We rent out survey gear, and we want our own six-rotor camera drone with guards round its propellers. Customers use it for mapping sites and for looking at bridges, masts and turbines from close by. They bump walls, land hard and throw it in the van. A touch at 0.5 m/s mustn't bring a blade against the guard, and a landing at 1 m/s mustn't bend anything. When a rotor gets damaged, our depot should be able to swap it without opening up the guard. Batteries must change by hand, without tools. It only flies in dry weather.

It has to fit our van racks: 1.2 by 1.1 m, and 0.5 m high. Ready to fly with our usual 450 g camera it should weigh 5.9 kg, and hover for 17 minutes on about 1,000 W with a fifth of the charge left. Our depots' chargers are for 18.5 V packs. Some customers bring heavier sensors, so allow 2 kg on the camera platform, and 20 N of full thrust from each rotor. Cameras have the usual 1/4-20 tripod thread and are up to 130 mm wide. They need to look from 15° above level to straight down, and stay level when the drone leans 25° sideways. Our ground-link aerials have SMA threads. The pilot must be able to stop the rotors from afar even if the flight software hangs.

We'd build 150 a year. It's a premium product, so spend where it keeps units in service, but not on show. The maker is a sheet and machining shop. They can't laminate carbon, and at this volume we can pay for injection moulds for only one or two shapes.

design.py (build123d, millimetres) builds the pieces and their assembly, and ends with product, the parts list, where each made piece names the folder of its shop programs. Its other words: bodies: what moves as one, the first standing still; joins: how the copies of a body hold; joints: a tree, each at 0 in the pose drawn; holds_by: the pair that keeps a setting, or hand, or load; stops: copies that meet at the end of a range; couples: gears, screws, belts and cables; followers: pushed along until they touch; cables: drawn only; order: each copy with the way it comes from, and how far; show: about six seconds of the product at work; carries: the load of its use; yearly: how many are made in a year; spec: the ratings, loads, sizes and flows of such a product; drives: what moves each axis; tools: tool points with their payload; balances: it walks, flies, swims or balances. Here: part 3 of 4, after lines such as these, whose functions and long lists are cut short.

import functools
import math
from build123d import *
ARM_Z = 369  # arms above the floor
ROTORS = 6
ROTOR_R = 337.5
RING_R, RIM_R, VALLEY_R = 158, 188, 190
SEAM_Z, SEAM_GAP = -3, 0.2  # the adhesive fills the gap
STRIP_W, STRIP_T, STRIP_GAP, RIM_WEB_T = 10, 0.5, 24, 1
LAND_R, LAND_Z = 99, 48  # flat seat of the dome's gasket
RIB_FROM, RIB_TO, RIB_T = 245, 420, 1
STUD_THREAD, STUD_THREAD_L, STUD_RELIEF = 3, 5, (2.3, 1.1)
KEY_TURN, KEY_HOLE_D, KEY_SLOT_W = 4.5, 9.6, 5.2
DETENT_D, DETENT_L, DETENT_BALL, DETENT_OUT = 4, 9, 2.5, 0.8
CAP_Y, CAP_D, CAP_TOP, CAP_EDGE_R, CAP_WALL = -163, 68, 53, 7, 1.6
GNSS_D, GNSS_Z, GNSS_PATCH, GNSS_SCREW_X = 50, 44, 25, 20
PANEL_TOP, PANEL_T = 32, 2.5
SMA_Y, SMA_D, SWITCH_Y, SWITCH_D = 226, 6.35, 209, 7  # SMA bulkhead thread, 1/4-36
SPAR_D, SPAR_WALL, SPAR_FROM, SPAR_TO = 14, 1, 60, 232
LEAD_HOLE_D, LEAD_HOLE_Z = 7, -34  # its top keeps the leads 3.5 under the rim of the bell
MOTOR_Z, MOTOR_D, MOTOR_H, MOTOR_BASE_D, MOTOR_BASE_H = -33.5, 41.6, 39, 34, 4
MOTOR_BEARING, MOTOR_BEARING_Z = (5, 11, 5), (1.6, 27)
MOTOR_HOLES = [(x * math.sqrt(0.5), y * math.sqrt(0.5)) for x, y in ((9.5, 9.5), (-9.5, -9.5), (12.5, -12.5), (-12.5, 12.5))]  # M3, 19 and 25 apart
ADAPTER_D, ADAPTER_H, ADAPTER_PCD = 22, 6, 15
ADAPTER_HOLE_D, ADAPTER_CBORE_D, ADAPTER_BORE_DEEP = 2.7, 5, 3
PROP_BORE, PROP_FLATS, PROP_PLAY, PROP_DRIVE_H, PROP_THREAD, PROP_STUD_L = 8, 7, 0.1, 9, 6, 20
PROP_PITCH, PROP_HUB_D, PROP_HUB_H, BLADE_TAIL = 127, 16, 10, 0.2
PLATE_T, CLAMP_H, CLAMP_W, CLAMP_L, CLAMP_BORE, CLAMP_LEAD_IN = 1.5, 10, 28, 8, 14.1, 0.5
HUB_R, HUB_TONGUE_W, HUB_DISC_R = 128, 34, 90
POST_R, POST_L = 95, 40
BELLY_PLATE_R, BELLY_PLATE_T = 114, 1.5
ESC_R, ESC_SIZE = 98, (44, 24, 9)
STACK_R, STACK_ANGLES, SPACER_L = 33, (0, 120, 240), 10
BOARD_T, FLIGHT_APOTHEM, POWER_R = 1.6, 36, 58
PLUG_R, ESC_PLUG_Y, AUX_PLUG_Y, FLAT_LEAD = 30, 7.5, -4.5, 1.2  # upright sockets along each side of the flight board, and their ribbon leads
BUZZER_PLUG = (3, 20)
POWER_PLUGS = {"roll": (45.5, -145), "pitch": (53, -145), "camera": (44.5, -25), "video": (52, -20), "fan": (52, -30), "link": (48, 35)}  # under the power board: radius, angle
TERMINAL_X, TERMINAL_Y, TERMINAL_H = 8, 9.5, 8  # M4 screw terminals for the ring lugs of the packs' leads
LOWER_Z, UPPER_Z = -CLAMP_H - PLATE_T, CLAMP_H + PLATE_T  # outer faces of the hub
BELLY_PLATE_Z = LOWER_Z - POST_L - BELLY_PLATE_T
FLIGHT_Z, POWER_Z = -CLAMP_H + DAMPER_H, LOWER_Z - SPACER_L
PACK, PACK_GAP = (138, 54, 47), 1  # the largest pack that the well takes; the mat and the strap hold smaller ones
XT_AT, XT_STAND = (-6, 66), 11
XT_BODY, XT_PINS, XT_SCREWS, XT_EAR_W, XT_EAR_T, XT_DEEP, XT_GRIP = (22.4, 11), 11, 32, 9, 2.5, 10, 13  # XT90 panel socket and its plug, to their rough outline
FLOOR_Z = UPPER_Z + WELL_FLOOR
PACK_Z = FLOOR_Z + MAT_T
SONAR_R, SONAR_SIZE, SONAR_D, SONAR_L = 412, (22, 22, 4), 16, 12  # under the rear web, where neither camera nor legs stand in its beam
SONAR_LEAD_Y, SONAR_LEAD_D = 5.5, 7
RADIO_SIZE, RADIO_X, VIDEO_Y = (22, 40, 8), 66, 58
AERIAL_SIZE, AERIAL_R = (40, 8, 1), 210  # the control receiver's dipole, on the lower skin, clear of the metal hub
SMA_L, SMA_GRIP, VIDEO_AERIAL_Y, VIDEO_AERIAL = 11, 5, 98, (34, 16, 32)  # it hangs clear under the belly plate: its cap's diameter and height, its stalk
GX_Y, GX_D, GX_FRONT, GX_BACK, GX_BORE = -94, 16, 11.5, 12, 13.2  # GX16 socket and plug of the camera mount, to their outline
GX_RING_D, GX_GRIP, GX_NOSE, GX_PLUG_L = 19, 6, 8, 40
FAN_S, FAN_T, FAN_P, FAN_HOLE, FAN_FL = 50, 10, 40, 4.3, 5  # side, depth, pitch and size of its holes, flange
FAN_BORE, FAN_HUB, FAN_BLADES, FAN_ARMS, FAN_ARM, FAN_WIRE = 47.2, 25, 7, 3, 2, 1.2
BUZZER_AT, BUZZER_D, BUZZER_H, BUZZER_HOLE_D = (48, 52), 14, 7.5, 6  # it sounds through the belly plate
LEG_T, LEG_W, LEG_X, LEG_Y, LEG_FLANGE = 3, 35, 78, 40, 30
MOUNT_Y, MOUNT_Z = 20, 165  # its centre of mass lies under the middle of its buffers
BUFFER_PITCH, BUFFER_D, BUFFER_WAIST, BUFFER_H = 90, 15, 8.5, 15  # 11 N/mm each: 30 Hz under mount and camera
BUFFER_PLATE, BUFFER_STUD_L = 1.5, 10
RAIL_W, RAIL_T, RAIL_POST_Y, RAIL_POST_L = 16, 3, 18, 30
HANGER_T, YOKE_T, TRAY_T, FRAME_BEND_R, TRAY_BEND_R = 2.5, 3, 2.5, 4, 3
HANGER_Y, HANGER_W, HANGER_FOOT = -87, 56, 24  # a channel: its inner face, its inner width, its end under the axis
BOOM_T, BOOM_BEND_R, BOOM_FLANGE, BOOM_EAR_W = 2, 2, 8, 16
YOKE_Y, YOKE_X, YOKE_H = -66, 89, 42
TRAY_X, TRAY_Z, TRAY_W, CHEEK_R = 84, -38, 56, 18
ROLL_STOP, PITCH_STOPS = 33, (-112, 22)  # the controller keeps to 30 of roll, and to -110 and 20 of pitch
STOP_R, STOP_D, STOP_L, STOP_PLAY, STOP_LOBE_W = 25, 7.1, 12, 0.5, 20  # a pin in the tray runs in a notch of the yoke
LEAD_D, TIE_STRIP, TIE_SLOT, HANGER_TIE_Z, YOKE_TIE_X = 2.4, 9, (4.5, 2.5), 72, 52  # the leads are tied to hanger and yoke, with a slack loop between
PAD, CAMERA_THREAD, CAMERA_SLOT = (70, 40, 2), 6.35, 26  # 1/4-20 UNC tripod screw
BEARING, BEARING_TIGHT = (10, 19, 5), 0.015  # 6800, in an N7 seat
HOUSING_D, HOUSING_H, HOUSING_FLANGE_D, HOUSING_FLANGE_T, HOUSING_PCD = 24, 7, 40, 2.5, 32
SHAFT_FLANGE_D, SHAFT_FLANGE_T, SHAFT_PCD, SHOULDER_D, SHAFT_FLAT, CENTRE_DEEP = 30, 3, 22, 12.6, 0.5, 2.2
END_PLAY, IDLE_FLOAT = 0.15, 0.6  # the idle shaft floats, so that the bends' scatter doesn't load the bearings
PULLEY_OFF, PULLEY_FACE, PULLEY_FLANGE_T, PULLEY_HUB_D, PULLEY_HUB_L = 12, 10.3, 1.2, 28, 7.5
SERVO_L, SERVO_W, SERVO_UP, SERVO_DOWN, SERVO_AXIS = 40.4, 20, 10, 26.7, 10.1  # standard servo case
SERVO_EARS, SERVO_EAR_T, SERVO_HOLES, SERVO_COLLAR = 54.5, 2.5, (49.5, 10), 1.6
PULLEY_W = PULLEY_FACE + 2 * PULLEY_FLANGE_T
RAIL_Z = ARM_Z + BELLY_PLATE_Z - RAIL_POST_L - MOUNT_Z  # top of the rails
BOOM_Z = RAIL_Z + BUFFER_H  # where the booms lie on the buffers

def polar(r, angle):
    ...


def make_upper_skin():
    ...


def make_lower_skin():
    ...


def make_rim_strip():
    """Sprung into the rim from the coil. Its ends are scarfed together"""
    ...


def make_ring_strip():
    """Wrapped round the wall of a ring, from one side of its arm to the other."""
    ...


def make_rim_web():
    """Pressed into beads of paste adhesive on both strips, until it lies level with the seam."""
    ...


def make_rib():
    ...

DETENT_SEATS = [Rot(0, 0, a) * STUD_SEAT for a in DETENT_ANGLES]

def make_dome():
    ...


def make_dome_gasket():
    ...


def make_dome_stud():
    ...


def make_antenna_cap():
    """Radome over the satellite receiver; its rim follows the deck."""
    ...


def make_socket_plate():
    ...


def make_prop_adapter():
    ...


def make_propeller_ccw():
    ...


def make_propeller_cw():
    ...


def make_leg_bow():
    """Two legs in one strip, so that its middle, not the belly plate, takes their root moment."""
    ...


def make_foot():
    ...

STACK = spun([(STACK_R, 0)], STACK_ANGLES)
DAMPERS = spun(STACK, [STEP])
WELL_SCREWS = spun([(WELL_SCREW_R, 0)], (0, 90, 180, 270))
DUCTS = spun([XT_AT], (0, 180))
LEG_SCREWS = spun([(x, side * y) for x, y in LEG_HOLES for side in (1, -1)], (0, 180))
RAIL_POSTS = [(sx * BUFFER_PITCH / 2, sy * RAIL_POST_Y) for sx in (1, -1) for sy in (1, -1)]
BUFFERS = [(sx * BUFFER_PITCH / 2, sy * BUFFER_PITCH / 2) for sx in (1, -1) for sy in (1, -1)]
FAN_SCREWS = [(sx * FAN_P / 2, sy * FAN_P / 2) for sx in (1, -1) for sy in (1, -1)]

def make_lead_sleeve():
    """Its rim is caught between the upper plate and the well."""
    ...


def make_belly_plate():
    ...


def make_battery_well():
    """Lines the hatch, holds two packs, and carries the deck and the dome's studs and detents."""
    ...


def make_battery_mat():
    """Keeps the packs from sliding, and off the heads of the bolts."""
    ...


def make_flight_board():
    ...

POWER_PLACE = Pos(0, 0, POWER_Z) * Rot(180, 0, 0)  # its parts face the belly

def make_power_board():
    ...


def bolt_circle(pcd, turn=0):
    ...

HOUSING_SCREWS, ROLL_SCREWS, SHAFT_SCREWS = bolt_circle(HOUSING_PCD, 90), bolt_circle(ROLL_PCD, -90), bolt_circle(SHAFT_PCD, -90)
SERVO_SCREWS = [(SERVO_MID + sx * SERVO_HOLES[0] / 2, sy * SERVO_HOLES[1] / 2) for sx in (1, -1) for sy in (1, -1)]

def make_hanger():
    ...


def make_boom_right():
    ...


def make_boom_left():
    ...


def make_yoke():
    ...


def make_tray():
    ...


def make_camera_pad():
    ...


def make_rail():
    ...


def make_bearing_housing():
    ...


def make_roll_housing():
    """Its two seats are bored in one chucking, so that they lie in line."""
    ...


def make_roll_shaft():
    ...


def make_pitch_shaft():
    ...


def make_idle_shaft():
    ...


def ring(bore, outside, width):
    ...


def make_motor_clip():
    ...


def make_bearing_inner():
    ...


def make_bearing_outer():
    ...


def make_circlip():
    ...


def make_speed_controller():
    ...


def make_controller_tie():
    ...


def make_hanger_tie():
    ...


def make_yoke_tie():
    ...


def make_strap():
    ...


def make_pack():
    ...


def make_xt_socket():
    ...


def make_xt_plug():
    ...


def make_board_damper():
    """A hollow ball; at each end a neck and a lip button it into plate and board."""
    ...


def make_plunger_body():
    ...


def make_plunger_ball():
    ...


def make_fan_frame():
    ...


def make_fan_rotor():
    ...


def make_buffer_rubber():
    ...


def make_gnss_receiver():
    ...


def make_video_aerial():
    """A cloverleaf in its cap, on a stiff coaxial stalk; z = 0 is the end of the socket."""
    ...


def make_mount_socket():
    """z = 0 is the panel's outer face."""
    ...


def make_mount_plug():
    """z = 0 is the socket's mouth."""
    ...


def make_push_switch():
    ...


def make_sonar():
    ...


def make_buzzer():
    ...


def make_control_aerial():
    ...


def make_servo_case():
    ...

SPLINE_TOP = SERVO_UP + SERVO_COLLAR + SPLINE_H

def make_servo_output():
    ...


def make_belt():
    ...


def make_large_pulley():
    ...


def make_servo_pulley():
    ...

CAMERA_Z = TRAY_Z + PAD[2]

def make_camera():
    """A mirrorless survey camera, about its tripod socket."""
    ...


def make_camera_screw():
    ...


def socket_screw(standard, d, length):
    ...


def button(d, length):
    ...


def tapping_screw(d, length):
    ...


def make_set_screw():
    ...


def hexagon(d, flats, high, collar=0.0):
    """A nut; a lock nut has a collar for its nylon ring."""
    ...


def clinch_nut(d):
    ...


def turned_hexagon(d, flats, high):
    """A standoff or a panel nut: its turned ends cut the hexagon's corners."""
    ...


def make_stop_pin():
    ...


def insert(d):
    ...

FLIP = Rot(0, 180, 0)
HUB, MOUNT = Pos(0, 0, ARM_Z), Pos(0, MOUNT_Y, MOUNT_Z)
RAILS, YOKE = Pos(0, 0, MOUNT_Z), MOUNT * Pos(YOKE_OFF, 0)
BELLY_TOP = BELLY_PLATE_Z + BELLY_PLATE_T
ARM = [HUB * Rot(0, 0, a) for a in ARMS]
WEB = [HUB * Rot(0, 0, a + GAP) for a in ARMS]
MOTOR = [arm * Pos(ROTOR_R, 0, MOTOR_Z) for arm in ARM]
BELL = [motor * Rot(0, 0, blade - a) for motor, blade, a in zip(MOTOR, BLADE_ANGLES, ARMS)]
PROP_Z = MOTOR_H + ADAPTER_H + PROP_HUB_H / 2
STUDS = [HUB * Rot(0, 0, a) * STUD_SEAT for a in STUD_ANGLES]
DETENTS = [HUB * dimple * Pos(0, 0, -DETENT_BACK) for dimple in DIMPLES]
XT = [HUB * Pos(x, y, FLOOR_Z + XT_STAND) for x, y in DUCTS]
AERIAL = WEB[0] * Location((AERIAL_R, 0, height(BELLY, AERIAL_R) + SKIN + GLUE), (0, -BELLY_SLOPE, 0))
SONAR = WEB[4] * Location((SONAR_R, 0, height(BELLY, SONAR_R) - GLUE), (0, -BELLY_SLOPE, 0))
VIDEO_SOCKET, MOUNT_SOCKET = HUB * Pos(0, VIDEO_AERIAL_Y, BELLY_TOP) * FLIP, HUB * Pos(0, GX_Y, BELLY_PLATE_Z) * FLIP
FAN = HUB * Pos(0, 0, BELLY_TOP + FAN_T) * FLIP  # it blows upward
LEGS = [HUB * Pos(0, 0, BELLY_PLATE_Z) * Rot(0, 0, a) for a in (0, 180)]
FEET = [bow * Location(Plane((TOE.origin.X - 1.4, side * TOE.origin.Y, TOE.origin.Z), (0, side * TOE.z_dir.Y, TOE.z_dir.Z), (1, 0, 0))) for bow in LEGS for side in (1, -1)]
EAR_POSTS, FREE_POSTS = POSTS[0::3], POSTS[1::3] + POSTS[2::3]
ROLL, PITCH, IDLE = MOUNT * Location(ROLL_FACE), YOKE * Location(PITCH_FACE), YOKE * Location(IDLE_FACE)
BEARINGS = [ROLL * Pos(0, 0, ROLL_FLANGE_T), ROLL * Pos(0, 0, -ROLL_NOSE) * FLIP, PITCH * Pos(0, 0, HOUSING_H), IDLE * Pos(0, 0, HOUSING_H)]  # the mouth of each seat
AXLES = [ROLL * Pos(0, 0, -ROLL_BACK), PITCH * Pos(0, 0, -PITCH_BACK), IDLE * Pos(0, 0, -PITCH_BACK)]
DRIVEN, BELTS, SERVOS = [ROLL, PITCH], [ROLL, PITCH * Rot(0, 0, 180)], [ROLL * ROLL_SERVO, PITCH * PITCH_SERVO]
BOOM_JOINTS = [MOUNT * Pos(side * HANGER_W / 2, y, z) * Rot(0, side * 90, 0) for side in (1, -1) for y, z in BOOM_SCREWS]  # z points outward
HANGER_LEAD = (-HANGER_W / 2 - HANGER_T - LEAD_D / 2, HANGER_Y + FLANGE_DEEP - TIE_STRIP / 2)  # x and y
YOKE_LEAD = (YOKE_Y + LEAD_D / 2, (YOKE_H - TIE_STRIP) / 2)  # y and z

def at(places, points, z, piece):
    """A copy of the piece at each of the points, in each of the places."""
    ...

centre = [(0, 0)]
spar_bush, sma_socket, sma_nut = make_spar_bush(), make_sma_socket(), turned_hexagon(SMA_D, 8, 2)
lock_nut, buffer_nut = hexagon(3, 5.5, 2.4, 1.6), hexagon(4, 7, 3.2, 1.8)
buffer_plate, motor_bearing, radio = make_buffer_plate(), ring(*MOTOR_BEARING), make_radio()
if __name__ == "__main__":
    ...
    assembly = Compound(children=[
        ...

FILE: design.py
        *at(BELL, centre, MOTOR_BEARING_Z[0] - 0.7, make_motor_clip()),  # Motor clip
        *at(BELL, centre, MOTOR_H, make_prop_adapter()),  # Prop adapter
        *at(BELL, bolt_circle(ADAPTER_PCD), MOTOR_H + ADAPTER_H - ADAPTER_BORE_DEEP, socket_screw("ISO4762", 2.5, 8)),  # Adapter screw
        *at(BELL[0::2], centre, PROP_Z, make_propeller_ccw()),  # Propeller CCW
        *at(BELL[1::2], centre, PROP_Z, make_propeller_cw()),  # Propeller CW
        *at(BELL, centre, PROP_Z + PROP_HUB_H / 2, ring(6.4, 12, 1.6)),  # Prop washer
        *at(BELL, centre, PROP_Z + PROP_HUB_H / 2 + 1.6, hexagon(PROP_THREAD, 10, 5.2, 1.8)),  # Prop nut
        *at(WEB, [(ESC_R, 0)], LOWER_Z, FLIP * make_speed_controller()),  # Speed controller
        *at(WEB, [(ESC_R, 0)], LOWER_Z - ESC_SIZE[2], make_controller_tie()),  # Controller tie
        *at([HUB], DAMPERS, -CLAMP_H, make_board_damper()),  # Board damper
        *at([HUB], STACK, POWER_Z, turned_hexagon(3, 5.5, SPACER_L)),  # Board spacer
        *at([HUB], STACK, -CLAMP_H, button(3, 6)),  # Spacer screw
        HUB * Pos(0, 0, FLIGHT_Z) * make_flight_board(),  # Flight board-1
        HUB * POWER_PLACE * make_power_board(),  # Power board-1
        *at([HUB], STACK, POWER_Z - BOARD_T, FLIP * button(3, 6)),  # Power board screw
        *at([HUB], DUCTS, UPPER_Z, make_lead_sleeve()),  # Lead sleeve
        HUB * make_battery_well(),  # Battery well-1
        *at([HUB], WELL_SCREWS, CLAMP_H, FLIP * clinch_nut(3)),  # Well nut
        *at([HUB], WELL_SCREWS, FLOOR_Z, button(3, 6)),  # Well screw
        *at(STUDS, centre, 0, insert(STUD_THREAD)),  # Stud insert

        *at([HUB * seat for seat in DETENT_SEATS], centre, 0, insert(DETENT_D)),  # Plunger insert
        *at(DETENTS, centre, 0, make_plunger_body()),  # Plunger body
        *at(DETENTS, centre, 0, make_plunger_ball()),  # Plunger ball
        *at(XT, centre, 0, make_xt_socket()),  # Battery socket
        *at(XT, [(XT_SCREWS / 2, 0), (-XT_SCREWS / 2, 0)], XT_EAR_T, tapping_screw(2.9, 9.5)),  # Socket screw
        *at(XT, centre, 0, make_xt_plug()),  # Battery plug
        *at([HUB], [(0, side * (PACK[1] + PACK_GAP) / 2) for side in (1, -1)], PACK_Z, make_pack()),  # Battery pack
        HUB * Pos(0, 0, FLOOR_Z) * make_battery_mat(),  # Battery mat-1
        HUB * make_strap(),  # Battery strap-1
        HUB * make_lower_skin(),  # Lower skin-1
        HUB * make_upper_skin(),  # Upper skin-1
        HUB * Pos(0, 0, SEAM_Z) * make_rim_strip(),  # Rim strip-1
        *at(ARM, [(ROTOR_R, 0)], SEAM_Z, make_ring_strip()),  # Ring strip
        *at(WEB, [(0, RIB_T / 2)], 0, Rot(90, 0, 0) * make_rib()),  # Rib
        *at(ARM, centre, SEAM_Z - RIM_WEB_T / 2, make_rim_web()),  # Rim web
        HUB * Pos(0, CAP_Y) * make_antenna_cap(),  # Antenna cap-1
        HUB * Pos(0, CAP_Y, GNSS_Z) * make_gnss_receiver(),  # Satellite receiver-1
        *at([HUB], [(GNSS_SCREW_X, CAP_Y), (-GNSS_SCREW_X, CAP_Y)], GNSS_Z, FLIP * tapping_screw(2.2, 6.5)),  # Receiver screw
        HUB * make_socket_plate(),  # Socket plate-1
        HUB * Pos(0, SMA_Y, PANEL_TOP - PANEL_T) * sma_socket,  # Aerial socket-1
        HUB * Pos(0, SMA_Y, PANEL_TOP) * sma_nut,  # Aerial nut-1
        HUB * Pos(0, SWITCH_Y, PANEL_TOP - PANEL_T) * make_push_switch(),  # Arming switch-1
        HUB * Pos(0, SWITCH_Y, PANEL_TOP) * turned_hexagon(SWITCH_D, 9, 1.6),  # Switch nut-1
        HUB * Pos(0, 0, LAND_Z) * make_dome_gasket(),  # Dome gasket-1
        *at(STUDS, centre, 0, make_dome_stud()),  # Dome stud
        HUB * make_dome(),  # Dome-1
        HUB * Pos(0, 0, BELLY_PLATE_Z) * make_belly_plate(),  # Belly plate-1
        FAN * make_fan_frame(),  # Fan frame-1
        FAN * make_fan_rotor(),  # Fan rotor-1
        *at([HUB], FAN_SCREWS, BELLY_TOP + FAN_T, button(4, 14)),  # Fan screw
        *at([HUB], FAN_SCREWS, BELLY_PLATE_Z, FLIP * clinch_nut(4)),  # Fan nut
        MOUNT_SOCKET * make_mount_socket(),  # Mount socket-1
        HUB * Pos(0, GX_Y, BELLY_TOP) * turned_hexagon(GX_D, 18, 2),  # Mount socket nut-1
        MOUNT_SOCKET * Pos(0, 0, GX_FRONT) * make_mount_plug(),  # Mount plug-1
        VIDEO_SOCKET * sma_socket,  # Aerial socket-2
        VIDEO_SOCKET * Pos(0, 0, BELLY_PLATE_T) * sma_nut,  # Aerial nut-2
        VIDEO_SOCKET * Pos(0, 0, SMA_L) * make_video_aerial(),  # Video aerial-1
        SONAR * make_sonar(),  # Sonar-1
        HUB * Pos(-RADIO_X, 0, BELLY_TOP) * radio,  # Telemetry radio-1
        HUB * Pos(RADIO_X, 0, BELLY_TOP) * radio,  # Control receiver-1
        HUB * Pos(*BUZZER_AT, BELLY_TOP) * make_buzzer(),  # Buzzer-1
        AERIAL * make_control_aerial(),  # Control aerial-1
        HUB * Pos(0, VIDEO_Y, BELLY_TOP) * Rot(0, 0, 90) * radio,  # Video transmitter-1
        *at(LEGS, centre, 0, make_leg_bow()),  # Leg bow
        *at(FEET, centre, 0, make_foot()),  # Foot
        *at([HUB], LEG_SCREWS, BELLY_TOP, clinch_nut(4)),  # Leg nut
        *at([HUB], LEG_SCREWS, BELLY_PLATE_Z - LEG_T, FLIP * button(4, 8)),  # Leg screw
        *at([HUB], EAR_POSTS, BELLY_PLATE_Z - LEG_T, FLIP * button(4, 14)),  # Ear screw
        *at([RAILS], RAIL_POSTS, RAIL_Z, turned_hexagon(4, 7, RAIL_POST_L)),  # Rail post
        *at([HUB], RAIL_POSTS, BELLY_TOP, button(4, 8)),  # Rail post screw
        *at([RAILS], RAIL_POSTS, RAIL_Z - RAIL_T, FLIP * button(4, 8)),  # Rail screw
        *at([RAILS], [(BUFFER_PITCH / 2, 0), (-BUFFER_PITCH / 2, 0)], RAIL_Z - RAIL_T, make_rail()),  # Rail
        *at([RAILS], BUFFERS, RAIL_Z, buffer_plate),  # Buffer plate
        *at([RAILS], BUFFERS, BOOM_Z, FLIP * buffer_plate),  # Buffer plate
        *at([RAILS], BUFFERS, RAIL_Z, make_buffer_rubber()),  # Buffer rubber
        *at([RAILS], BUFFERS, RAIL_Z - RAIL_T, FLIP * buffer_nut),  # Buffer nut
        *at([RAILS], BUFFERS, BOOM_Z + BOOM_T, buffer_nut),  # Buffer nut
        MOUNT * make_boom_right(),  # Boom right-1
        MOUNT * make_boom_left(),  # Boom left-1
        *at(BOOM_JOINTS, centre, -BOOM_T, FLIP * clinch_nut(4)),  # Boom nut
        *at(BOOM_JOINTS, centre, HANGER_T, button(4, 8)),  # Boom screw
        MOUNT * make_hanger(),  # Hanger-1
        YOKE * make_yoke(),  # Yoke-1
        YOKE * make_tray(),  # Tray-1
        AXLES[2] * Pos(0, STOP_R) * make_stop_pin(),  # Stop pin-1
        MOUNT * Location(Plane((-HANGER_W / 2, HANGER_LEAD[1], HANGER_TIE_Z), (0, 0, 1), (-1, 0, 0))) * make_hanger_tie(),  # Hanger tie-1
        *at([MOUNT], [(x, YOKE_Y - YOKE_T) for x in (YOKE_TIE_X, -YOKE_TIE_X)], YOKE_LEAD[1], Rot(-90, 0, 0) * make_yoke_tie()),  # Yoke tie
        ROLL * make_roll_housing(),  # Roll housing-1
        *at([PITCH, IDLE], centre, 0, make_bearing_housing()),  # Bearing housing
        *at(BEARINGS, centre, -BEARING[2], make_bearing_outer()),  # Outer ring
        *at(BEARINGS, centre, -BEARING[2], make_bearing_inner()),  # Inner ring
        *at([ROLL], ROLL_SCREWS, -HANGER_T, FLIP * button(3, 8)),  # Housing bolt
        *at([PITCH, IDLE], HOUSING_SCREWS, HOUSING_FLANGE_T, button(3, 8)),  # Housing screw
        *at([PITCH, IDLE], HOUSING_SCREWS, -YOKE_T, FLIP * clinch_nut(3)),  # Housing nut
        AXLES[0] * make_roll_shaft(),  # Roll shaft-1
        AXLES[1] * make_pitch_shaft(),  # Pitch shaft-1
        AXLES[2] * make_idle_shaft(),  # Idle shaft-1
        *at(AXLES, SHAFT_SCREWS, -SHAFT_FLANGE_T, FLIP * button(3, 8)),  # Shaft screw
        *at(AXLES[:1], SHAFT_SCREWS, YOKE_T, clinch_nut(3)),  # Shaft nut
        *at(AXLES[1:], SHAFT_SCREWS, TRAY_T, clinch_nut(3)),  # Shaft nut
        *at([BEARINGS[0], BEARINGS[2], BEARINGS[3] * Pos(0, 0, IDLE_FLOAT)], centre, 0, make_circlip()),  # Circlip
        *at(DRIVEN, centre, PULLEY_OFF, make_large_pulley()),  # Large pulley
        *at(DRIVEN, [(BEARING[0] / 2 - SHAFT_FLAT + 8, 0)], PULLEY_OFF + PULLEY_W + PULLEY_HUB_L / 2, Rot(0, 90, 0) * make_set_screw()),  # Set screw
        *at(BELTS, centre, PULLEY_OFF + PULLEY_W / 2, make_belt()),  # Belt
        *at(SERVOS, centre, 0, make_servo_case()),  # Servo case
        *at(SERVOS, centre, 0, make_servo_output()),  # Servo output
        *at(SERVOS, centre, PULLEY_OFF, make_servo_pulley()),  # Servo pulley
        *at(SERVOS, centre, SPLINE_TOP + 1.5, button(3, 6)),  # Pulley screw
        *at(SERVOS, SERVO_SCREWS, SERVO_EAR_T, ring(3.2, 7, 0.5)),  # Servo washer
        *at(SERVOS, SERVO_SCREWS, SERVO_EAR_T + 0.5, button(3, 12)),  # Servo screw
        *at(SERVOS[:1], SERVO_SCREWS, -HANGER_T, FLIP * lock_nut),  # Servo nut
        *at(SERVOS[1:], SERVO_SCREWS, -YOKE_T, FLIP * lock_nut),  # Servo nut
        YOKE * Pos(0, 0, TRAY_Z) * make_camera_pad(),  # Camera pad-1
        YOKE * Pos(0, 0, CAMERA_Z) * make_camera(),  # Camera-1
        YOKE * Pos(0, 0, TRAY_Z - TRAY_T) * FLIP * make_camera_screw(),  # Camera screw-1
    ])


# ---------------------------------------------------------------- product

def copies(name, first, last=None):
    """Copies first to last; with one number, 1 to that number."""
    return [f"{name}-{k}" for k in (range(first, last + 1) if last else range(1, first + 1))]


def group_of(name, k, size):
    """The k-th set of that many copies, counted from 0."""
    return copies(name, k * size + 1, (k + 1) * size)


def xyz(vector):
    return [round(v, 3) for v in vector]


def point(place, *p):
    return xyz((place * Pos(*p)).position)


def way(place, *p):
    return xyz((place * Pos(*p)).position - place.position)


def put(names, direction, travel):
    return {"put": names, "from": list(direction), "travel": travel}


def made(name, material, finish):
    return {name: {"folder": name.lower().replace(" ", "_"), "material": material, "finish": finish}}


def standard(size, finish, *names):
    return {name: {"bought": size, "finish": finish} for name in names}


def unit(name, sold_as, material, finish, grams, **more):
    return {name: {"bought": sold_as, "material": material, "finish": finish, "grams": grams, **more}}


def tapped(d, pitch, start, end, points=((0, 0),), male=False):
    return [{"male": male, "d": d, "pitch": pitch, "from": xyz((x, y, start)), "to": xyz((x, y, end))} for x, y in points]


def cable(d, finish, corners, bodies=()):
    """A lead through the corners, each rounded; bodies names those that carry its last corners."""
    corners = [Vector(c) for c in corners]
    owners = ["frame"] * (len(corners) - len(bodies)) + list(bodies)
    runs = [b - a for a, b in zip(corners, corners[1:])]
    needs = [0, *(max(1, 4 * d * math.tan(math.radians(a.get_angle(b)) / 2)) for a, b in zip(runs, runs[1:])), 0]
    room = [min(1.0, 0.98 * run.length / (a + b + 1e-6)) for run, a, b in zip(runs, needs, needs[1:])]
    through = [(owners[0], corners[0], runs[0])]
    for k in range(1, len(runs)):
        cut = needs[k] * min(room[k - 1], room[k])
        through += [(owners[k], corners[k] - runs[k - 1].normalized() * cut, runs[k - 1]), (owners[k], corners[k] + runs[k].normalized() * cut, runs[k])]
    through.append((owners[-1], corners[-1], runs[-1]))
    through = [p for p, before in zip(through, [None, *through]) if not before or (p[1] - before[1]).length > 1 or p is through[-1]]
    return {"d": d, "finish": finish, "through": [[body, xyz(p), xyz(run.normalized())] for body, p, run in through]}


def placed(place, *corners):
    return [point(place, *c) for c in corners]


def hub_leads():
    esc_z, power_z = LOWER_Z - ESC_SIZE[2] / 2, POWER_Z - BOARD_T - 2.5
    esc_in, esc_out, lug_z = ESC_R - ESC_SIZE[0] / 2, ESC_R + ESC_SIZE[0] / 2, POWER_Z - BOARD_T - TERMINAL_H - 2.5
    found = []
    for arm, web in zip(ARM, WEB):
        for y, colour in ((-2.3, "red"), (0, "yellow"), (2.3, "black")):  # motor phases, laid in before the arm's cover is bonded; bullet plugs at the speed controller
            z = LEAD_HOLE_Z + (1 if y else -1) * 0.4
            found.append(cable(2.2, f"{colour} rubber", placed(arm, (ROTOR_R - 10, y, MOTOR_Z + 1.5), (ROTOR_R - 19, y, z), (ROTOR_R - 31, y, z), (SPAR_TO + 24, y, 0), (49 + y, y, 0))
                               + placed(web, (55 + y, -11 - y, 0), (67, -7 - y, esc_z), (esc_in, -7 - y, esc_z))))
        for y, colour in ((-2.5, "red"), (2.5, "black")):  # supply of a speed controller
            found.append(cable(3, f"{colour} rubber", placed(web, (esc_out, y, esc_z), (esc_out + 13, y, esc_z), (esc_out + 11, y, power_z - 12), (esc_out - 10, y, power_z - 12))
                               + placed(arm, (98 + y, 24 + y, power_z - 7 + y), (80, y, power_z), (POWER_R - 4, y, power_z))))
        found.append(cable(FLAT_LEAD, "white rubber", placed(web, *from_flight_board(ESC_PLUG_Y), (50, 6, esc_z), (esc_in, 6, esc_z))))
    for xt, (x0, y0), end in zip(XT, DUCTS, (1, -1)):
        for side, colour in ((1, "red"), (-1, "black")):
            x, rise = side * XT_PINS / 2, 36.5 - 2.5 * side * end
            found.append(cable(5, f"{colour} rubber", placed(xt, (x, 0, -XT_DEEP)) + placed(HUB, (x0 + x, y0, lug_z), (side * TERMINAL_X, end * TERMINAL_Y, lug_z))))
            found.append(cable(5, f"{colour} rubber", placed(xt, (x, 0, XT_EAR_T + XT_GRIP), (x, 0, rise), (46 * end, 0, rise),
                                                           (64 * end, (PACK[1] + PACK_GAP / 2 - XT_AT[1]) * end, rise - 14))))
    return found


def from_flight_board(y):
    """Up out of a socket, and outward under the battery strap."""
    return [(PLUG_R, y, FLIGHT_Z + BOARD_T + 3), (PLUG_R, y, CLAMP_H - 2.5), (48, y, CLAMP_H - 2.5)]


def from_power_board(plug, z):
    x, y = polar(*POWER_PLUGS[plug])
    return placed(HUB, (x, y, POWER_Z - BOARD_T - 2.5), (x, y, z))


def module_leads():
    """Those that reach the belly plate are long enough to be plugged in while it hangs under its posts."""
    low, end, cup_z = BELLY_TOP + RADIO_SIZE[2] / 2, RADIO_SIZE[1] / 2, BELLY_PLATE_Z + GX_BACK
    out = from_flight_board(AUX_PLUG_Y)
    down, over = [*out, (50, 0, LOWER_Z - 5), (POWER_R + 10, 0, LOWER_Z - 5)], [*out, (58, -12, CLAMP_H - 4), (HUB_R + 4, -12, CLAMP_H - 4)]

    def to_radio(web, hub):
        return placed(web, *down, (POWER_R + 10, 0, low)) + placed(hub, (RADIO_X - 16, -end, low), (RADIO_X - 16, end + 18, low), (RADIO_X, end + 18, low), (RADIO_X, end, low))

    def cores(corners, *colours):
        return [cable(1, f"{colour} rubber", [Vector(p) + Vector(0.6, 0.6, 0.6) * (k - len(colours) // 2) for p in corners]) for k, colour in enumerate(colours)]

    return [
        cable(FLAT_LEAD, "grey rubber", placed(WEB[0], *down, (POWER_R + 10, 0, low + 5)) + from_power_board("link", low + 5)[::-1]),
        *cores(placed(WEB[1], *over, (SWITCH_Y, 0, 2), (SWITCH_Y, 0, PANEL_TOP - PANEL_T - 15)), "black", "red", "white"),  # return, lamp, contact
        cable(FLAT_LEAD, "grey rubber", to_radio(WEB[2], HUB * Rot(0, 0, 180))),
        cable(FLAT_LEAD, "grey rubber", placed(WEB[3], *over) + placed(HUB, (-80, -125, 18), (0, CAP_Y, 18), (0, CAP_Y, GNSS_Z - 2.4))),
        cable(FLAT_LEAD, "grey rubber", placed(WEB[4], *over, (RIB_FROM - 30, SONAR_LEAD_Y - 1, 0), (SONAR_R, SONAR_LEAD_Y - 1, 0)) + placed(SONAR, (0, SONAR_LEAD_Y - 1, 0))),
        *cores(to_radio(WEB[5], HUB), "black", "red", "white", "yellow"),  # return, supply, sticks, stop
        *cores(placed(HUB, (*BUZZER_PLUG, FLIGHT_Z + BOARD_T + 3), (*BUZZER_PLUG, CLAMP_H - 2.5))
               + placed(WEB[0], (48, 12, CLAMP_H - 2.5), (54, 12, LOWER_Z - 5), (POWER_R + 6, 16, LOWER_Z - 5))
               + placed(HUB, (*BUZZER_AT, POWER_Z), (*BUZZER_AT, BELLY_TOP + BUZZER_H)), "black", "red"),
        cable(FLAT_LEAD, "grey rubber", from_power_board("video", low + 3) + placed(HUB, (34, -8, low), (34, VIDEO_Y, low), (end, VIDEO_Y, low))),
        *cores(from_power_board("fan", low + 1) + placed(HUB, (36, -50, low + 1)) + placed(FAN, (0, -FAN_S, FAN_WIRE / 2), (0, -FAN_S / 2, FAN_WIRE / 2)), "black", "red"),
        *(cable(1.6, "black rubber", from_power_board(plug, low + 1) + placed(HUB, (x * 12, -66, low + 1), (x * 5, GX_Y + 16, cup_z + 11), (x, GX_Y, cup_z + 11), (x, GX_Y, cup_z)))
          for plug, x in (("roll", -1.5), ("pitch", -3.3), ("camera", 3))),
        cable(1.8, "black rubber", placed(HUB, (-RADIO_X, end, low), (-RADIO_X, end + 24, low), (-50, 62, -44), (-28, 84, -44), (-18, HUB_R, -32), (-10, 160, -5),
                                          (0, SMA_Y, -5), (0, SMA_Y, PANEL_TOP - PANEL_T - 9))),
        cable(1.4, "black rubber", placed(HUB, (RADIO_X, -end, low), (RADIO_X, -end - 12, low), (RADIO_X + 18, -end - 12, low), (RADIO_X + 18, end, low))
              + placed(WEB[0], (108, 14, -44), (HUB_R, 16, -32), (158, 10, -5)) + placed(AERIAL, (-AERIAL_SIZE[0] / 2 - 10, 0, 1), (-AERIAL_SIZE[0] / 2, 0, 1))),
        cable(1.4, "black rubber", placed(HUB, (-end, VIDEO_Y, low), (-end - 10, VIDEO_Y, low), (-end - 6, VIDEO_Y + 18, BELLY_TOP + 18), (0, VIDEO_AERIAL_Y, BELLY_TOP + 18),
                                          (0, VIDEO_AERIAL_Y, BELLY_TOP + 9))),
    ]


def mount_leads():
    def from_plug(lane):
        """In a slack loop, which spares the buffers, to the hanger's tie."""
        x, y, tail = HANGER_LEAD[0], HANGER_LEAD[1] + lane * LEAD_D, GX_FRONT + GX_PLUG_L - GX_NOSE
        return (placed(MOUNT_SOCKET, (0, lane * LEAD_D, tail), (0, lane * LEAD_D, tail + 18))
                + placed(MOUNT, (-50 - lane * LEAD_D, GX_Y - MOUNT_Y + 8, 88), (-50 - lane * LEAD_D, y - 14, 98), (x, y, 98), (x, y, HANGER_TIE_Z - 16)))

    exit_z = 4 - SERVO_DOWN
    return [
        cable(LEAD_D, "black rubber", from_plug(1) + placed(MOUNT, (-30, -48, 52), (-10, -48, 38)) + placed(SERVOS[0], (SERVO_AXIS + 18, 0, exit_z), (SERVO_AXIS, 0, exit_z))),
        cable(LEAD_D, "black rubber", from_plug(0) + placed(MOUNT, (-38, -44, 48), (-16, -40, 26), (18, *YOKE_LEAD), (YOKE_TIE_X + 14, *YOKE_LEAD))
              + placed(YOKE, (YOKE_X - 4, -50, 0), (YOKE_X - 4, -50, -44)) + placed(SERVOS[1], (SERVO_AXIS + 22, 0, exit_z), (SERVO_AXIS, 0, exit_z)), ["yoke"] * 6),
        cable(LEAD_D, "black rubber", from_plug(-1) + placed(MOUNT, (-50, -46, 56), (-30, -36, 36), (-12, -52, 24), (-22, *YOKE_LEAD), (-YOKE_TIE_X - 24, *YOKE_LEAD))
              + placed(YOKE, (-70, -46, 34), (-70, 0, 46), (-72, -6, 14), (-60, -6, 14)), ["yoke"] * 5 + ["tray"] * 2),
    ]


def assembly_order():
    up, down = (0, 0, 1), (0, 0, -1)
    steps = [
        put(["Upper plate-1"], up, 10), put(copies("Well nut", 4), down, 10),
        *(step for n in range(1, 13) for step in (put([f"Clamp-{n}"], down, 25), put([f"Plate screw-{n}", f"Plate screw-{n + 12}"], up, 15))),
        {"group": "lower plate", "steps": [put(["Lower plate-1"], up, 10), put(copies("Post", 6), down, 10), put(copies("Post screw", 6), up, 15),
                                           put(copies("Board spacer", 3), down, 10), put(copies("Spacer screw", 3), up, 15), put(copies("Board damper", 3), up, 15)]},
        put(["@lower plate"], down, 20), put(copies("Plate screw", 25, 36), down, 45),
        {"group": "well", "steps": [put(["Battery well-1"], up, 10), *(put([f"Stud insert-{n}"], way(stud, 0, 0, 1), 15) for n, stud in enumerate(STUDS, 1)),
                                    *(put(names, way(detent, 0, 0, 1), 15) for n, detent in enumerate(DETENTS, 1) for names in ([f"Plunger insert-{n}"], [f"Plunger body-{n}", f"Plunger ball-{n}"])),
                                    put(copies("Battery socket", 2), up, 40), put(copies("Socket screw", 4), up, 40)]},
        put(copies("Lead sleeve", 2), up, 30), put(["@well"], up, 20), put(copies("Well screw", 4), up, 45), put(["Upper skin-1"], up, 70),
        {"group": "lower shell", "steps": [put(["Lower skin-1"], up, 10), put(["Rim strip-1"], up, 25), put(copies("Ring strip", 6), up, 25), put(copies("Rib", 6), up, 30),
                                           put(copies("Rim web", 6), up, 40), put(["Control aerial-1"], up, 40)]},
        put(["@lower shell"], down, 90), put(["Sonar-1"], down, 45),
        {"group": "antenna", "steps": [put(["Antenna cap-1"], up, 10), put(["Satellite receiver-1"], down, 30), put(copies("Receiver screw", 2), down, 30)]},
        {"group": "panel", "steps": [put(["Socket plate-1"], up, 10), put(["Aerial socket-1"], down, 25), put(["Aerial nut-1"], up, 15),
                                     put(["Arming switch-1"], down, 25), put(["Switch nut-1"], up, 15)]},
        put(["@antenna"], up, 20), put(["@panel"], up, 30), put(["Dome gasket-1"], up, 10),
        *(put([f"Dome stud-{n}"], way(stud, 0, 0, 1), 15) for n, stud in enumerate(STUDS, 1)),
    ]
    for k, arm in enumerate(ARM):  # each arm is finished on the bench, with its motor and leads, and slid in through the wall of its ring
        n = k + 1
        steps += [{"group": f"arm {n}", "steps": [
            put([f"Arm shell-{n}"], up, 10), put([f"Motor {part}-{n}" for part in ("base", "stator", "bell", "clip")] + group_of("Motor bearing", k, 2), up, 45),
            put([f"Motor seat-{n}"], down, 20), put(group_of("Motor screw", k, 4), down, 25),
            {"group": f"spar {n}", "steps": [put([f"Spar-{n}"], up, 10), put([f"Spar bush-{n}"], way(arm, -1, 0, 0), 15), put([f"Spar bush-{n + ROTORS}"], way(arm, 1, 0, 0), 15)]},
            put([f"@spar {n}"], down, 60), put([f"Arm cover-{n}"], down, 50)]},
            {"put": [f"@arm {n}"], "path": [way(arm, ROTOR_R - RING_R - SPAR_FROM + 6, 0, 0), [0, 0, 110]]},
            put([f"Key screw-{n}"], down, 45), put(group_of("Clamp bolt", k, 2), down, 45)]
    steps += [
        put(copies("Prop adapter", 6), up, 10), put(copies("Adapter screw", 18), up, 35),
        # The boards and speed controllers go in, and come out again, through the two hatches of the finished shell; all their leads are plugged or screwed on.
        put(["Flight board-1"], up, 65),
        *({"put": [f"Speed controller-{n}"], "path": [[0, 0, -5], way(web, -20, 0, 0), [0, 0, -45]]} for n, web in enumerate(WEB, 1)),
        {"put": copies("Controller tie", 6), "in_place": "tied"}, put(["Power board-1"], down, 50), put(copies("Power board screw", 3), down, 40),
    ]

    def bearing(k):
        return put([f"Outer ring-{k + 1}", f"Inner ring-{k + 1}"], way(BEARINGS[k], 0, 0, 1), 15)

    def servo(k):
        outward, inward = way(DRIVEN[k], 0, 0, 1), way(DRIVEN[k], 0, 0, -1)
        return [put([f"Servo case-{k + 1}", f"Servo output-{k + 1}"], outward, 35), put(group_of("Servo washer", k, 4), outward, 20),
                put(group_of("Servo screw", k, 4), outward, 20), put(group_of("Servo nut", k, 4), inward, 30)]

    def belt(k):
        outward = way(DRIVEN[k], 0, 0, 1)
        return [put([f"Large pulley-{k + 1}"], outward, 30), put([f"Set screw-{k + 1}"], way(DRIVEN[k], 1, 0, 0), 20), put([f"Servo pulley-{k + 1}"], outward, 15),
                put([f"Pulley screw-{k + 1}"], outward, 20),
                {"put": [f"Belt-{k + 1}"], "in_place": "wound"}]  # the endless belt goes on with the servo's pulley, and is then tensioned

    right, left, fore, aft = (1, 0, 0), (-1, 0, 0), (0, 1, 0), (0, -1, 0)
    steps += [
        {"group": "yoke", "steps": [
            put(["Yoke-1"], up, 10), put(group_of("Shaft nut", 0, 3), aft, 10), put(group_of("Housing nut", 0, 3), left, 10), put(group_of("Housing nut", 1, 3), right, 10),
            put(["Roll shaft-1"], fore, 60), put(group_of("Shaft screw", 0, 3), fore, 15),
            put(["Bearing housing-1"], right, 10), bearing(2), put(group_of("Housing screw", 0, 3), right, 15),
            put(["Bearing housing-2"], left, 10), bearing(3), put(group_of("Housing screw", 1, 3), left, 15), *servo(1),
            {"group": "tray", "steps": [put(["Tray-1"], up, 10), put(group_of("Shaft nut", 1, 3), right, 10), put(group_of("Shaft nut", 2, 3), left, 10),
                                        put(["Stop pin-1"], right, 20), put(["Camera pad-1"], up, 10)]},
            put(["@tray"], fore, 80),
            put(["Pitch shaft-1"], left, 50), put(group_of("Shaft screw", 1, 3), left, 15), put(["Idle shaft-1"], right, 30), put(group_of("Shaft screw", 2, 3), right, 15),
            put(["Circlip-2"], right, 30), put(["Circlip-3"], left, 15), *belt(1)]},
        {"group": "roll housing", "steps": [put(["Roll housing-1"], up, 10), bearing(0), bearing(1)]},
        {"group": "right boom", "steps": [put(["Boom right-1"], up, 10), put(copies("Boom nut", 2), left, 10)]},
        {"group": "left boom", "steps": [put(["Boom left-1"], up, 10), put(copies("Boom nut", 3, 4), right, 10)]},
        {"group": "mount", "steps": [
            put(["Hanger-1"], up, 10), put(["@roll housing"], aft, 25), put(copies("Housing bolt", 3), fore, 25), *servo(0),
            put(["@right boom"], up, 50), put(copies("Boom screw", 2), right, 25), put(["@left boom"], up, 50), put(copies("Boom screw", 3, 4), left, 25),
            put(["@yoke"], fore, 120), put(["Circlip-1"], aft, 30), *belt(0),
            *(put([f"Buffer plate-{n}", f"Buffer plate-{n + 4}", f"Buffer rubber-{n}"], down, 15) for n in range(1, 5)),
            put(copies("Buffer nut", 5, 8), up, 15), put(copies("Rail", 2), down, 15), put(copies("Buffer nut", 4), down, 15)]},
        {"group": "belly", "steps": [
            put(["Belly plate-1"], up, 10), put(copies("Leg nut", 8), up, 10), put(copies("Fan nut", 4), down, 10),
            put(copies("Rail post", 4), down, 10), put(copies("Rail post screw", 4), up, 15), put(["Fan frame-1", "Fan rotor-1"], up, 15), put(copies("Fan screw", 4), up, 20),
            put(["Mount socket-1"], down, 20), put(["Mount socket nut-1"], up, 20), put(["Aerial socket-2"], up, 20), put(["Aerial nut-2"], down, 15),
            put(["Telemetry radio-1", "Control receiver-1", "Video transmitter-1", "Buzzer-1"], up, 20)]},
        put(["@belly"], down, 40), put(copies("Belly screw", 4), down, 45),
        *({"group": f"bow {k + 1}", "steps": [put([f"Leg bow-{k + 1}"], up, 10), *(put([f"Foot-{n + 1}"], way(FEET[n], 1, 0, 0), 15) for n in (2 * k, 2 * k + 1))]} for k in (0, 1)),
        put(["@bow 1"], down, 40), put(["@bow 2"], down, 40), put(copies("Leg screw", 8) + copies("Ear screw", 2), down, 20),
        put(["@mount"], down, 320), *({"put": [f"Rail screw-{n}"], "path": [[0, 0, -20], [0, 200, 0]]} for n in range(1, 5)),
        put(["Camera-1"], fore, 80), put(["Camera screw-1"], down, 20), {"put": ["Hanger tie-1", *copies("Yoke tie", 2)], "in_place": "tied"},
        {"put": ["Mount plug-1"], "path": [[0, 0, -12], [0, -120, 0]]}, put(["Video aerial-1"], down, 20),
        put(copies("Propeller CCW", 3) + copies("Propeller CW", 3), up, 30), put(copies("Prop washer", 6), up, 20), put(copies("Prop nut", 6), up, 20),
        put(["Battery mat-1"], up, 45), put(copies("Battery pack", 2), up, 50),
        {"put": ["Battery strap-1"], "in_place": "threaded"},  # threaded before the packs go in, and closed over them
        put(copies("Battery plug", 2), up, 35),
        {"put": ["Dome-1"], "turn": {"at": [0, 0, ARM_Z], "axis": [0, 0, 1], "angle": KEY_TURN}, "from": list(up), "travel": 30},  # its flange presses the sprung balls in
    ]
    return steps


PAYLOAD, THRUST = 2, 20  # kg; newtons of one rotor at full power
ORANGE, BLACK, DARK_STEEL = "#dc3c04 paint", "#101010 paint", "blackened steel"
OUTRUNNER = "brushless outrunner motor 3520, 600 KV, 22 V 28 A, shaft 5"
SERVO = "hobby servo standard 60 g, digital, 270 deg, 2 N m, 6.8 V 2.6 A"
BUFFER = "waisted rubber buffer mount 15 x 15 M4, waist 8.5, 40 Shore A, two studs 10 mm"
PLUNGER, COOLER = "ball plunger M4 x 9, slot, steel, 4 to 9 N", "axial fan 50 x 50 x 10, 12 V, 18 m3/h"
STRIP = "pultruded carbon fibre strip 10 x 0.5, from the coil"
PROPELLERS = [f"Propeller {'CW' if k % 2 else 'CCW'}-{k // 2 + 1}" for k in range(ROTORS)]
SPIN = lambda turns: dict.fromkeys([*(f"rotor {n}" for n in range(1, ROTORS + 1)), "fan"], 360 * turns)

product = {
    "name": "X6 V2 survey hexacopter",
    "yearly": 150,
    "balances": True,
    "pieces": {
        **made("Upper skin", "PC", ORANGE), **made("Lower skin", "PC", ORANGE), **made("Rib", "PC", "dark grey plastic"), **made("Rim web", "PC", "dark grey plastic"),
        **made("Dome", "ABS", BLACK), **made("Dome gasket", "foam", "black foam"), **made("Dome stud", "stainless steel 303", "stainless steel"),
        **made("Antenna cap", "PA12", BLACK), **made("Socket plate", "PA12", BLACK), **made("Battery well", "PA12", "dark grey plastic"),
        **made("Lead sleeve", "PA12", "dark grey plastic"), **made("Battery mat", "foam", "black foam"),
        **made("Arm shell", "PA6-GF30", ORANGE), **made("Arm cover", "PA6-GF30", ORANGE),

        **made("Spar", "aluminium 7075-T6", "black anodised"), **made("Motor seat", "aluminium 6061-T6", "black anodised"),
        **made("Prop adapter", "aluminium 7075-T6", "black anodised"),
        **made("Lower plate", "aluminium 6061-T6", "black anodised"), **made("Upper plate", "aluminium 6061-T6", "black anodised"),
        **made("Clamp", "aluminium 6061-T6", "aluminium"), **made("Belly plate", "aluminium 7075-T6", "black anodised"),
        **made("Flight board", "FR4", "green"), **made("Power board", "FR4", "green"),
        **made("Leg bow", "aluminium 7075-T6", BLACK), **made("Foot", "rubber EPDM", "black rubber"),
        **made("Rail", "aluminium 6061-T6", "black anodised"), **made("Hanger", "aluminium 5052-H32", "black anodised"),
        **made("Boom right", "aluminium 5052-H32", "black anodised"), **made("Boom left", "aluminium 5052-H32", "black anodised"),
        **made("Yoke", "aluminium 5052-H32", "black anodised"), **made("Tray", "aluminium 5052-H32", "black anodised"), **made("Camera pad", "rubber EPDM", "black rubber"),
        **made("Roll housing", "aluminium 6061-T6", "aluminium"), **made("Bearing housing", "aluminium 6061-T6", "aluminium"), **made("Roll shaft", "aluminium 7075-T6", "black anodised"),
        **made("Pitch shaft", "aluminium 7075-T6", "black anodised"), **made("Idle shaft", "aluminium 7075-T6", "black anodised"),
        **unit("Rim strip", STRIP, "carbon fibre", "black plastic", 25, flexible=True), **unit("Ring strip", STRIP, "carbon fibre", "black plastic", 7.6, flexible=True),
        **unit("Propeller CCW", "carbon propeller 12 x 5 inch, anticlockwise, balanced, 8 mm bore with flats", "carbon fibre", "#151515 plastic", 21),
        **unit("Propeller CW", "carbon propeller 12 x 5 inch, clockwise, balanced, 8 mm bore with flats", "carbon fibre", "#151515 plastic", 21),
        **unit("Motor base", OUTRUNNER, "aluminium 7075", "black anodised", 13, threads=tapped(3, 0.5, 0, MOTOR_BASE_H, MOTOR_HOLES)),
        **unit("Motor stator", OUTRUNNER, "copper on silicon steel", "copper", 88),
        **unit("Motor bearing", OUTRUNNER, "bearing steel", "steel", 2),
        **unit("Motor bell", OUTRUNNER, "aluminium and steel", "#151515 paint", 58, threads=tapped(2.5, 0.45, MOTOR_H, MOTOR_H - 5.5, bolt_circle(ADAPTER_PCD))),
        **unit("Motor clip", OUTRUNNER, "spring steel", DARK_STEEL, 0.2),
        **unit("Speed controller", "brushless speed controller 40 A, 2 to 6 cells, with heat spreader", "electronics in shrink sleeve", "dark blue plastic", 26),
        **unit("Battery pack", "semi-solid NMC lithium polymer battery pack 5S 18.5 V 10000 mAh 10 C, with protection board and thermistor", "lithium polymer", "dark blue plastic", 740),
        **unit("Battery plug", "XT90 anti-spark battery lead plug, 90 A", "nylon and brass", "yellow plastic", 9),
        **unit("Battery socket", "XT90 panel socket, 90 A", "nylon and brass", "yellow plastic", 10),
        **unit("Battery strap", "hook-and-loop strap 20 x 450", "nylon webbing", "red fabric", 9, flexible=True),
        **unit("Controller tie", "cable tie 3.6 x 140, nylon, 180 N", "pa66", "black plastic", 0.5, flexible=True),
        **unit("Hanger tie", "cable tie 2.5 x 160, nylon, 80 N", "pa66", "black plastic", 0.2, flexible=True),
        **unit("Yoke tie", "cable tie 2.5 x 100, nylon, 80 N", "pa66", "black plastic", 0.2, flexible=True),
        **unit("Satellite receiver", "GNSS receiver module with patch antenna and compass, 5 V 0.3 W", "electronics", "green plastic", 20),
        **unit("Telemetry radio", "telemetry radio module 868 MHz, 5 V 0.5 W", "electronics", "grey plastic", 14),
        **unit("Control receiver", "radio control receiver module 2.4 GHz, 5 V 0.2 W", "electronics", "grey plastic", 10),
        **unit("Control aerial", "self-adhesive flat dipole antenna 2.4 GHz, with coaxial lead and U.FL plug", "copper on laminate", "black plastic", 1),
        **unit("Video transmitter", "video transmitter module 5.8 GHz with coaxial antenna lead, 12 V 1.5 W", "electronics", "grey plastic", 14),
        **unit("Video aerial", "cloverleaf antenna 5.8 GHz, SMA plug", "copper in a plastic cap", "black plastic", 10, threads=tapped(SMA_D, 0.706, 0, -SMA_GRIP)),
        **unit("Fan frame", COOLER, "pbt, glass-filled", "black plastic", 13.9), **unit("Fan rotor", COOLER, "pbt, glass-filled, on a steel ring magnet", "dark grey plastic", 9.6),
        **unit("Mount socket", "GX16 aviation connector, panel socket, 10 pins, 5 A", "zinc, nickel-plated", "steel", 11.7,
               threads=tapped(GX_D, 1, 0, -GX_BACK, male=True) + tapped(GX_D, 1, GX_FRONT - GX_GRIP - 2, GX_FRONT, male=True)),
        **unit("Mount socket nut", "GX16 panel nut M16 x 1", "zinc, nickel-plated", "steel", 1.4, threads=tapped(GX_D, 1, 0, 2)),
        **unit("Mount plug", "GX16 aviation connector, cable plug, 10 pins, 5 A", "zinc, nickel-plated", "steel", 23.7, threads=tapped(GX_D, 1, 0, -GX_GRIP)),
        **unit("Plunger body", PLUNGER, "mild steel", DARK_STEEL, 0.67, threads=tapped(DETENT_D, 0.7, -DETENT_L, 0, male=True)),
        **unit("Plunger ball", PLUNGER, "hardened steel", "hardened steel", 0.064),
        **unit("Buzzer", "piezo buzzer 14 x 7.5 with driver and leads, 5 V 20 mA, 90 dB", "plastic and brass", "black plastic", 1.5),
        **unit("Sonar", "ultrasonic range sensor module, 5 V 0.02 W", "electronics", "black plastic", 5),
        **unit("Aerial socket", "SMA bulkhead socket", "brass", "gold", 3, threads=tapped(SMA_D, 0.706, 0, SMA_L, male=True)),
        **unit("Aerial nut", "SMA panel nut 1/4-36", "brass", "gold", 0.4, threads=tapped(SMA_D, 0.706, 0, 2)),
        **unit("Arming switch", "miniature push button switch, latching, with LED, 7 mm bush, 24 V 0.5 A", "plastic and brass", "black plastic", 2.5, threads=tapped(SWITCH_D, 0.75, 0, 5.5, male=True)),
        **unit("Switch nut", "switch bush nut M7 x 0.75, 9 across flats, blackened", "brass", "black anodised", 0.4, threads=tapped(SWITCH_D, 0.75, 0, 1.6)),
        **unit("Board damper", "hollow silicone damping ball 9 x 7, for 5 mm holes, 0.4 N/mm", "silicone, 30 shore a", "blue rubber", 0.3, flexible=True),
        **unit("Buffer plate", BUFFER, "zinc steel", "zinc steel", 2.9, threads=tapped(4, 0.7, 0, -BUFFER_STUD_L, male=True)),
        **unit("Buffer rubber", BUFFER, "rubber, 40 shore a", "black rubber", 1.4, flexible=True),
        **unit("Spar bush", "open bush for a 12 mm bore, 10 inside", "PA6", "black plastic", 0.3),
        **unit("Post", "hexagon standoff M4 x 40, female-female, 7 across flats, aluminium", "aluminium", "black anodised", 3.5, threads=tapped(4, 0.7, 0, 10) + tapped(4, 0.7, POST_L, POST_L - 10)),
        **unit("Rail post", "hexagon standoff M4 x 30, female-female, 7 across flats, aluminium", "aluminium", "black anodised", 2.6,
               threads=tapped(4, 0.7, 0, 10) + tapped(4, 0.7, RAIL_POST_L, RAIL_POST_L - 10)),
        **unit("Board spacer", "hexagon standoff M3 x 10, female-female, 5.5 across flats, brass", "brass", "brass", 1.76, threads=tapped(3, 0.5, 0, SPACER_L)),
        **unit("Servo case", SERVO, "pa6, glass-filled", "black plastic", 58.8),
        **unit("Servo output", SERVO, "brass", "brass", 1.2, threads=tapped(3, 0.5, SPLINE_TOP, SPLINE_TOP - 6)),
        **unit("Servo pulley", "timing pulley HTD 3M, 20 teeth, 9 mm belt, 25-tooth servo spline", "aluminium 6061", "aluminium", 7.5),
        **unit("Large pulley", "timing pulley HTD 3M, 40 teeth, 9 mm belt, bore 10", "aluminium 6061", "aluminium", 45.7, threads=[
            {"male": False, "d": 5, "pitch": 0.8, "from": [BEARING[0] / 2, 0, PULLEY_W + PULLEY_HUB_L / 2], "to": [PULLEY_HUB_D / 2, 0, PULLEY_W + PULLEY_HUB_L / 2]}]),
        **unit("Belt", "timing belt round-tooth 3 mm, 9 wide, endless, 225 long, 75 teeth", "rubber", "black rubber", 4.4, flexible=True),
        **unit("Circlip", "shaft circlip DIN 471 10 x 1, groove 9.6 x 1.1", "spring steel", DARK_STEEL, 0.4, flexible=True),
        **unit("Camera", "mirrorless survey camera, 24 megapixels, 20 mm lens", "magnesium and glass", "#202020 plastic", 450, threads=tapped(CAMERA_THREAD, 1.27, 0, 7)),
        **unit("Camera screw", "knurled camera screw 1/4-20 x 9.5", "aluminium and steel", "steel", 7, threads=tapped(CAMERA_THREAD, 1.27, 0, -9.5, male=True)),
        **standard("BEARING 6800", "steel", "Outer ring", "Inner ring"),
        # Machine screws that have no lock nut, and the dome's studs, carry a dry locking patch.
        **standard("INSERT M3x6", "brass", "Stud insert"), **standard("INSERT M4x6", "brass", "Plunger insert"), **standard("ISO4026 M5x8", DARK_STEEL, "Set screw"),
        **standard("ISO4762 M2.5x8", "stainless steel", "Adapter screw"), **standard("ISO7089 M6", DARK_STEEL, "Prop washer"), **standard("ISO7040 M6", DARK_STEEL, "Prop nut"),
        **standard("ISO7380 M3x6", "stainless steel", "Plate screw", "Spacer screw", "Power board screw", "Well screw", "Pulley screw", "Key screw"),
        **standard("ISO7380 M3x8", "stainless steel", "Motor screw", "Housing bolt", "Housing screw", "Shaft screw"),
        **standard("ISO7380 M3x12", "stainless steel", "Servo screw"), **standard("ISO7380 M3x16", "stainless steel", "Clamp bolt"),
        **standard("ISO7380 M4x8", "stainless steel", "Post screw", "Belly screw", "Boom screw", "Rail post screw", "Rail screw", "Leg screw"),
        **standard("ISO7380 M4x14", "stainless steel", "Ear screw", "Fan screw"),
        **standard("ISO10511 M4", "stainless steel", "Buffer nut"), **standard("ISO7089 M3", "stainless steel", "Servo washer"),
        **standard("ISO10511 M3", "stainless steel", "Servo nut"), **standard("STANDOFF M4x12", "stainless steel", "Stop pin"),
        **standard("TAPPING 2.9x9.5", "stainless steel", "Socket screw"), **standard("TAPPING 2.2x6.5", "stainless steel", "Receiver screw"),
        # The clinch nuts of the belly plate are of the hardened stainless grade, for sheet to 90 HRB.
        **standard("CLINCH M3", "stainless steel", "Well nut", "Housing nut", "Shaft nut"), **standard("CLINCH M4", "stainless steel", "Leg nut", "Fan nut", "Boom nut"),
    },
    "bodies": {
        "frame": [],
        **{f"rotor {k + 1}": [f"{name}-{k + 1}" for name in ("Motor bell", "Motor clip", "Prop adapter", "Prop washer", "Prop nut")] + [PROPELLERS[k]] + group_of("Adapter screw", k, 3)
           for k in range(ROTORS)},
        "yoke": ["Yoke-1", "Roll shaft-1", "Circlip-1", "Large pulley-1", "Set screw-1", "Servo case-2", "Belt-2", *copies("Inner ring", 2), *copies("Outer ring", 3, 4),
                 *copies("Bearing housing", 2), *copies("Housing screw", 6), *copies("Housing nut", 6), *copies("Shaft screw", 3), *copies("Shaft nut", 3),
                 *copies("Servo screw", 5, 8), *copies("Servo washer", 5, 8), *copies("Servo nut", 5, 8), *copies("Yoke tie", 2)],
        "tray": ["Tray-1", "Stop pin-1", "Pitch shaft-1", "Idle shaft-1", "Large pulley-2", "Set screw-2", "Camera pad-1", "Camera-1", "Camera screw-1", *copies("Circlip", 2, 3),
                 *copies("Inner ring", 3, 4), *copies("Shaft screw", 4, 9), *copies("Shaft nut", 4, 9)],
        "roll servo": ["Servo output-1", "Servo pulley-1", "Pulley screw-1"],
        "pitch servo": ["Servo output-2", "Servo pulley-2", "Pulley screw-2"],
        "dome": ["Dome-1"],
        **{f"detent {n}": [f"Plunger ball-{n}"] for n in (1, 2, 3)},
        "fan": ["Fan rotor-1"],
    },
    "joins": [
        ["Upper skin-1", "Lower skin-1", "glue"], ["Upper skin-1", "Battery well-1", "glue"], ["Upper skin-1", "Dome gasket-1", "glue"],
        ["Battery well-1", "Battery mat-1", "glue"], ["Tray-1", "Camera pad-1", "glue"], ["Lower skin-1", "Control aerial-1", "glue"],
        *[[stiffener, skin, "glue"] for stiffener in ["Rim strip-1", *copies("Ring strip", 6), *copies("Rib", 6)] for skin in ("Upper skin-1", "Lower skin-1")],
        *[[f"Rim web-{n}", edge, "glue"] for n in range(1, ROTORS + 1) for edge in ("Rim strip-1", f"Ring strip-{n}", f"Rib-{n}", f"Rib-{(n - 2) % ROTORS + 1}")],
        *[[f"{a}-{n}", f"{b}-{n}", "glue"] for n in range(1, ROTORS + 1)
          for a, b in (("Arm shell", "Spar"), ("Arm cover", "Arm shell"), ("Arm cover", "Spar"))],
        *[[bush, spar, "glue"] for bush, spar in zip(copies("Spar bush", 12), 2 * copies("Spar", 6))],
        *[[clamp, f"Spar-{k + 1}", "clamp"] for k in range(ROTORS) for clamp in group_of("Clamp", k, 2)],
        *[[damper, plate, "snap"] for damper in copies("Board damper", 3) for plate in ("Lower plate-1", "Flight board-1")],
        *[[foot, f"Leg bow-{k + 1}", "glue"] for k in (0, 1) for foot in group_of("Foot", k, 2)],
        # Double-sided tape, which peels off for a change, and conducts heat under the speed controllers
        ["Upper skin-1", "Antenna cap-1", "glue"], ["Upper skin-1", "Socket plate-1", "glue"], ["Lower skin-1", "Sonar-1", "glue"],
        *[[module, "Belly plate-1", "glue"] for module in ("Telemetry radio-1", "Control receiver-1", "Video transmitter-1", "Buzzer-1")],
        *[[esc, "Lower plate-1", "glue"] for esc in copies("Speed controller", 6)],
        *[[f"Controller tie-{n}", f"Speed controller-{n}", "tie"] for n in range(1, ROTORS + 1)],
        ["Hanger tie-1", "Hanger-1", "tie"], *[[tie, "Yoke-1", "tie"] for tie in copies("Yoke tie", 2)],
        *[["Battery strap-1", pack, "tie"] for pack in copies("Battery pack", 2)],  # closed by hook and loop, over 100 mm
        *[[nut, plate, "press"] for nuts, plate in (
            (copies("Well nut", 4), "Upper plate-1"), (copies("Leg nut", 8) + copies("Fan nut", 4), "Belly plate-1"),
            (copies("Boom nut", 2), "Boom right-1"), (copies("Boom nut", 3, 4), "Boom left-1"),
            (copies("Housing nut", 6) + copies("Shaft nut", 3), "Yoke-1"), (copies("Shaft nut", 4, 9) + ["Stop pin-1"], "Tray-1")) for nut in nuts],
        *[[bush, "Battery well-1", "press"] for bush in copies("Stud insert", 3) + copies("Plunger insert", 3)],  # knurled, and melted in
        *[[bearing, housing, "press"] for bearing, housing in zip(copies("Outer ring", 4), ["Roll housing-1", "Roll housing-1", *copies("Bearing housing", 2)])],
        *[[f"Battery plug-{n}", f"Battery socket-{n}", "press"] for n in (1, 2)],  # held by its sprung contacts, and pulled by hand
    ],
    "joints": [
        *[{"name": f"rotor {k + 1}", "type": "hinge", "on": "frame", "moves": f"rotor {k + 1}", "at": point(MOTOR[k], 0, 0, MOTOR_H / 2), "axis": [0, 0, -1 if k % 2 else 1]}
          for k in range(ROTORS)],
        {"name": "roll", "type": "hinge", "on": "frame", "moves": "yoke", "at": point(ROLL, 0, 0, 0), "axis": [0, 1, 0], "range": [-ROLL_STOP, ROLL_STOP]},
        {"name": "pitch", "type": "hinge", "on": "yoke", "moves": "tray", "at": point(YOKE, 0, 0, 0), "axis": [1, 0, 0], "range": list(PITCH_STOPS)},
        {"name": "roll servo", "type": "hinge", "on": "frame", "moves": "roll servo", "at": point(SERVOS[0], 0, 0, SERVO_UP), "axis": [0, 1, 0]},
        {"name": "pitch servo", "type": "hinge", "on": "yoke", "moves": "pitch servo", "at": point(SERVOS[1], 0, 0, SERVO_UP), "axis": [1, 0, 0]},
        # A bayonet: at the end of its turn the dome lifts off the studs
        {"name": "dome", "type": "hinge", "on": "frame", "moves": "dome", "at": [0, 0, ARM_Z + LAND_Z], "axis": [0, 0, 1], "range": [0, KEY_TURN],
         "holds_by": ["Plunger ball-1", "Dome-1"]},
        *[{"name": f"detent {n}", "type": "slide", "on": "frame", "moves": f"detent {n}", "at": point(detent, 0, 0, 0), "axis": way(detent, 0, 0, -1), "range": [0, DETENT_OUT]}
          for n, detent in enumerate(DETENTS, 1)],
        {"name": "fan", "type": "hinge", "on": "frame", "moves": "fan", "at": point(FAN, 0, 0, 0), "axis": [0, 0, 1]},
    ],
    "stops": [*[{"joint": "roll", "at": angle, "between": ["Yoke-1", "Hanger-1"]} for angle in (-ROLL_STOP, ROLL_STOP)],
              *[{"joint": "pitch", "at": angle, "between": ["Stop pin-1", "Yoke-1"]} for angle in PITCH_STOPS]],
    "followers": [{"joint": f"detent {n}", "between": [f"Plunger ball-{n}", "Dome-1"], "toward": -1} for n in (1, 2, 3)],
    "couples": [{"follows": f"{axis} servo", "drive": axis, "between": [f"Servo pulley-{n}", f"Large pulley-{n}"], "belt": f"Belt-{n}"} for n, axis in enumerate(("roll", "pitch"), 1)],
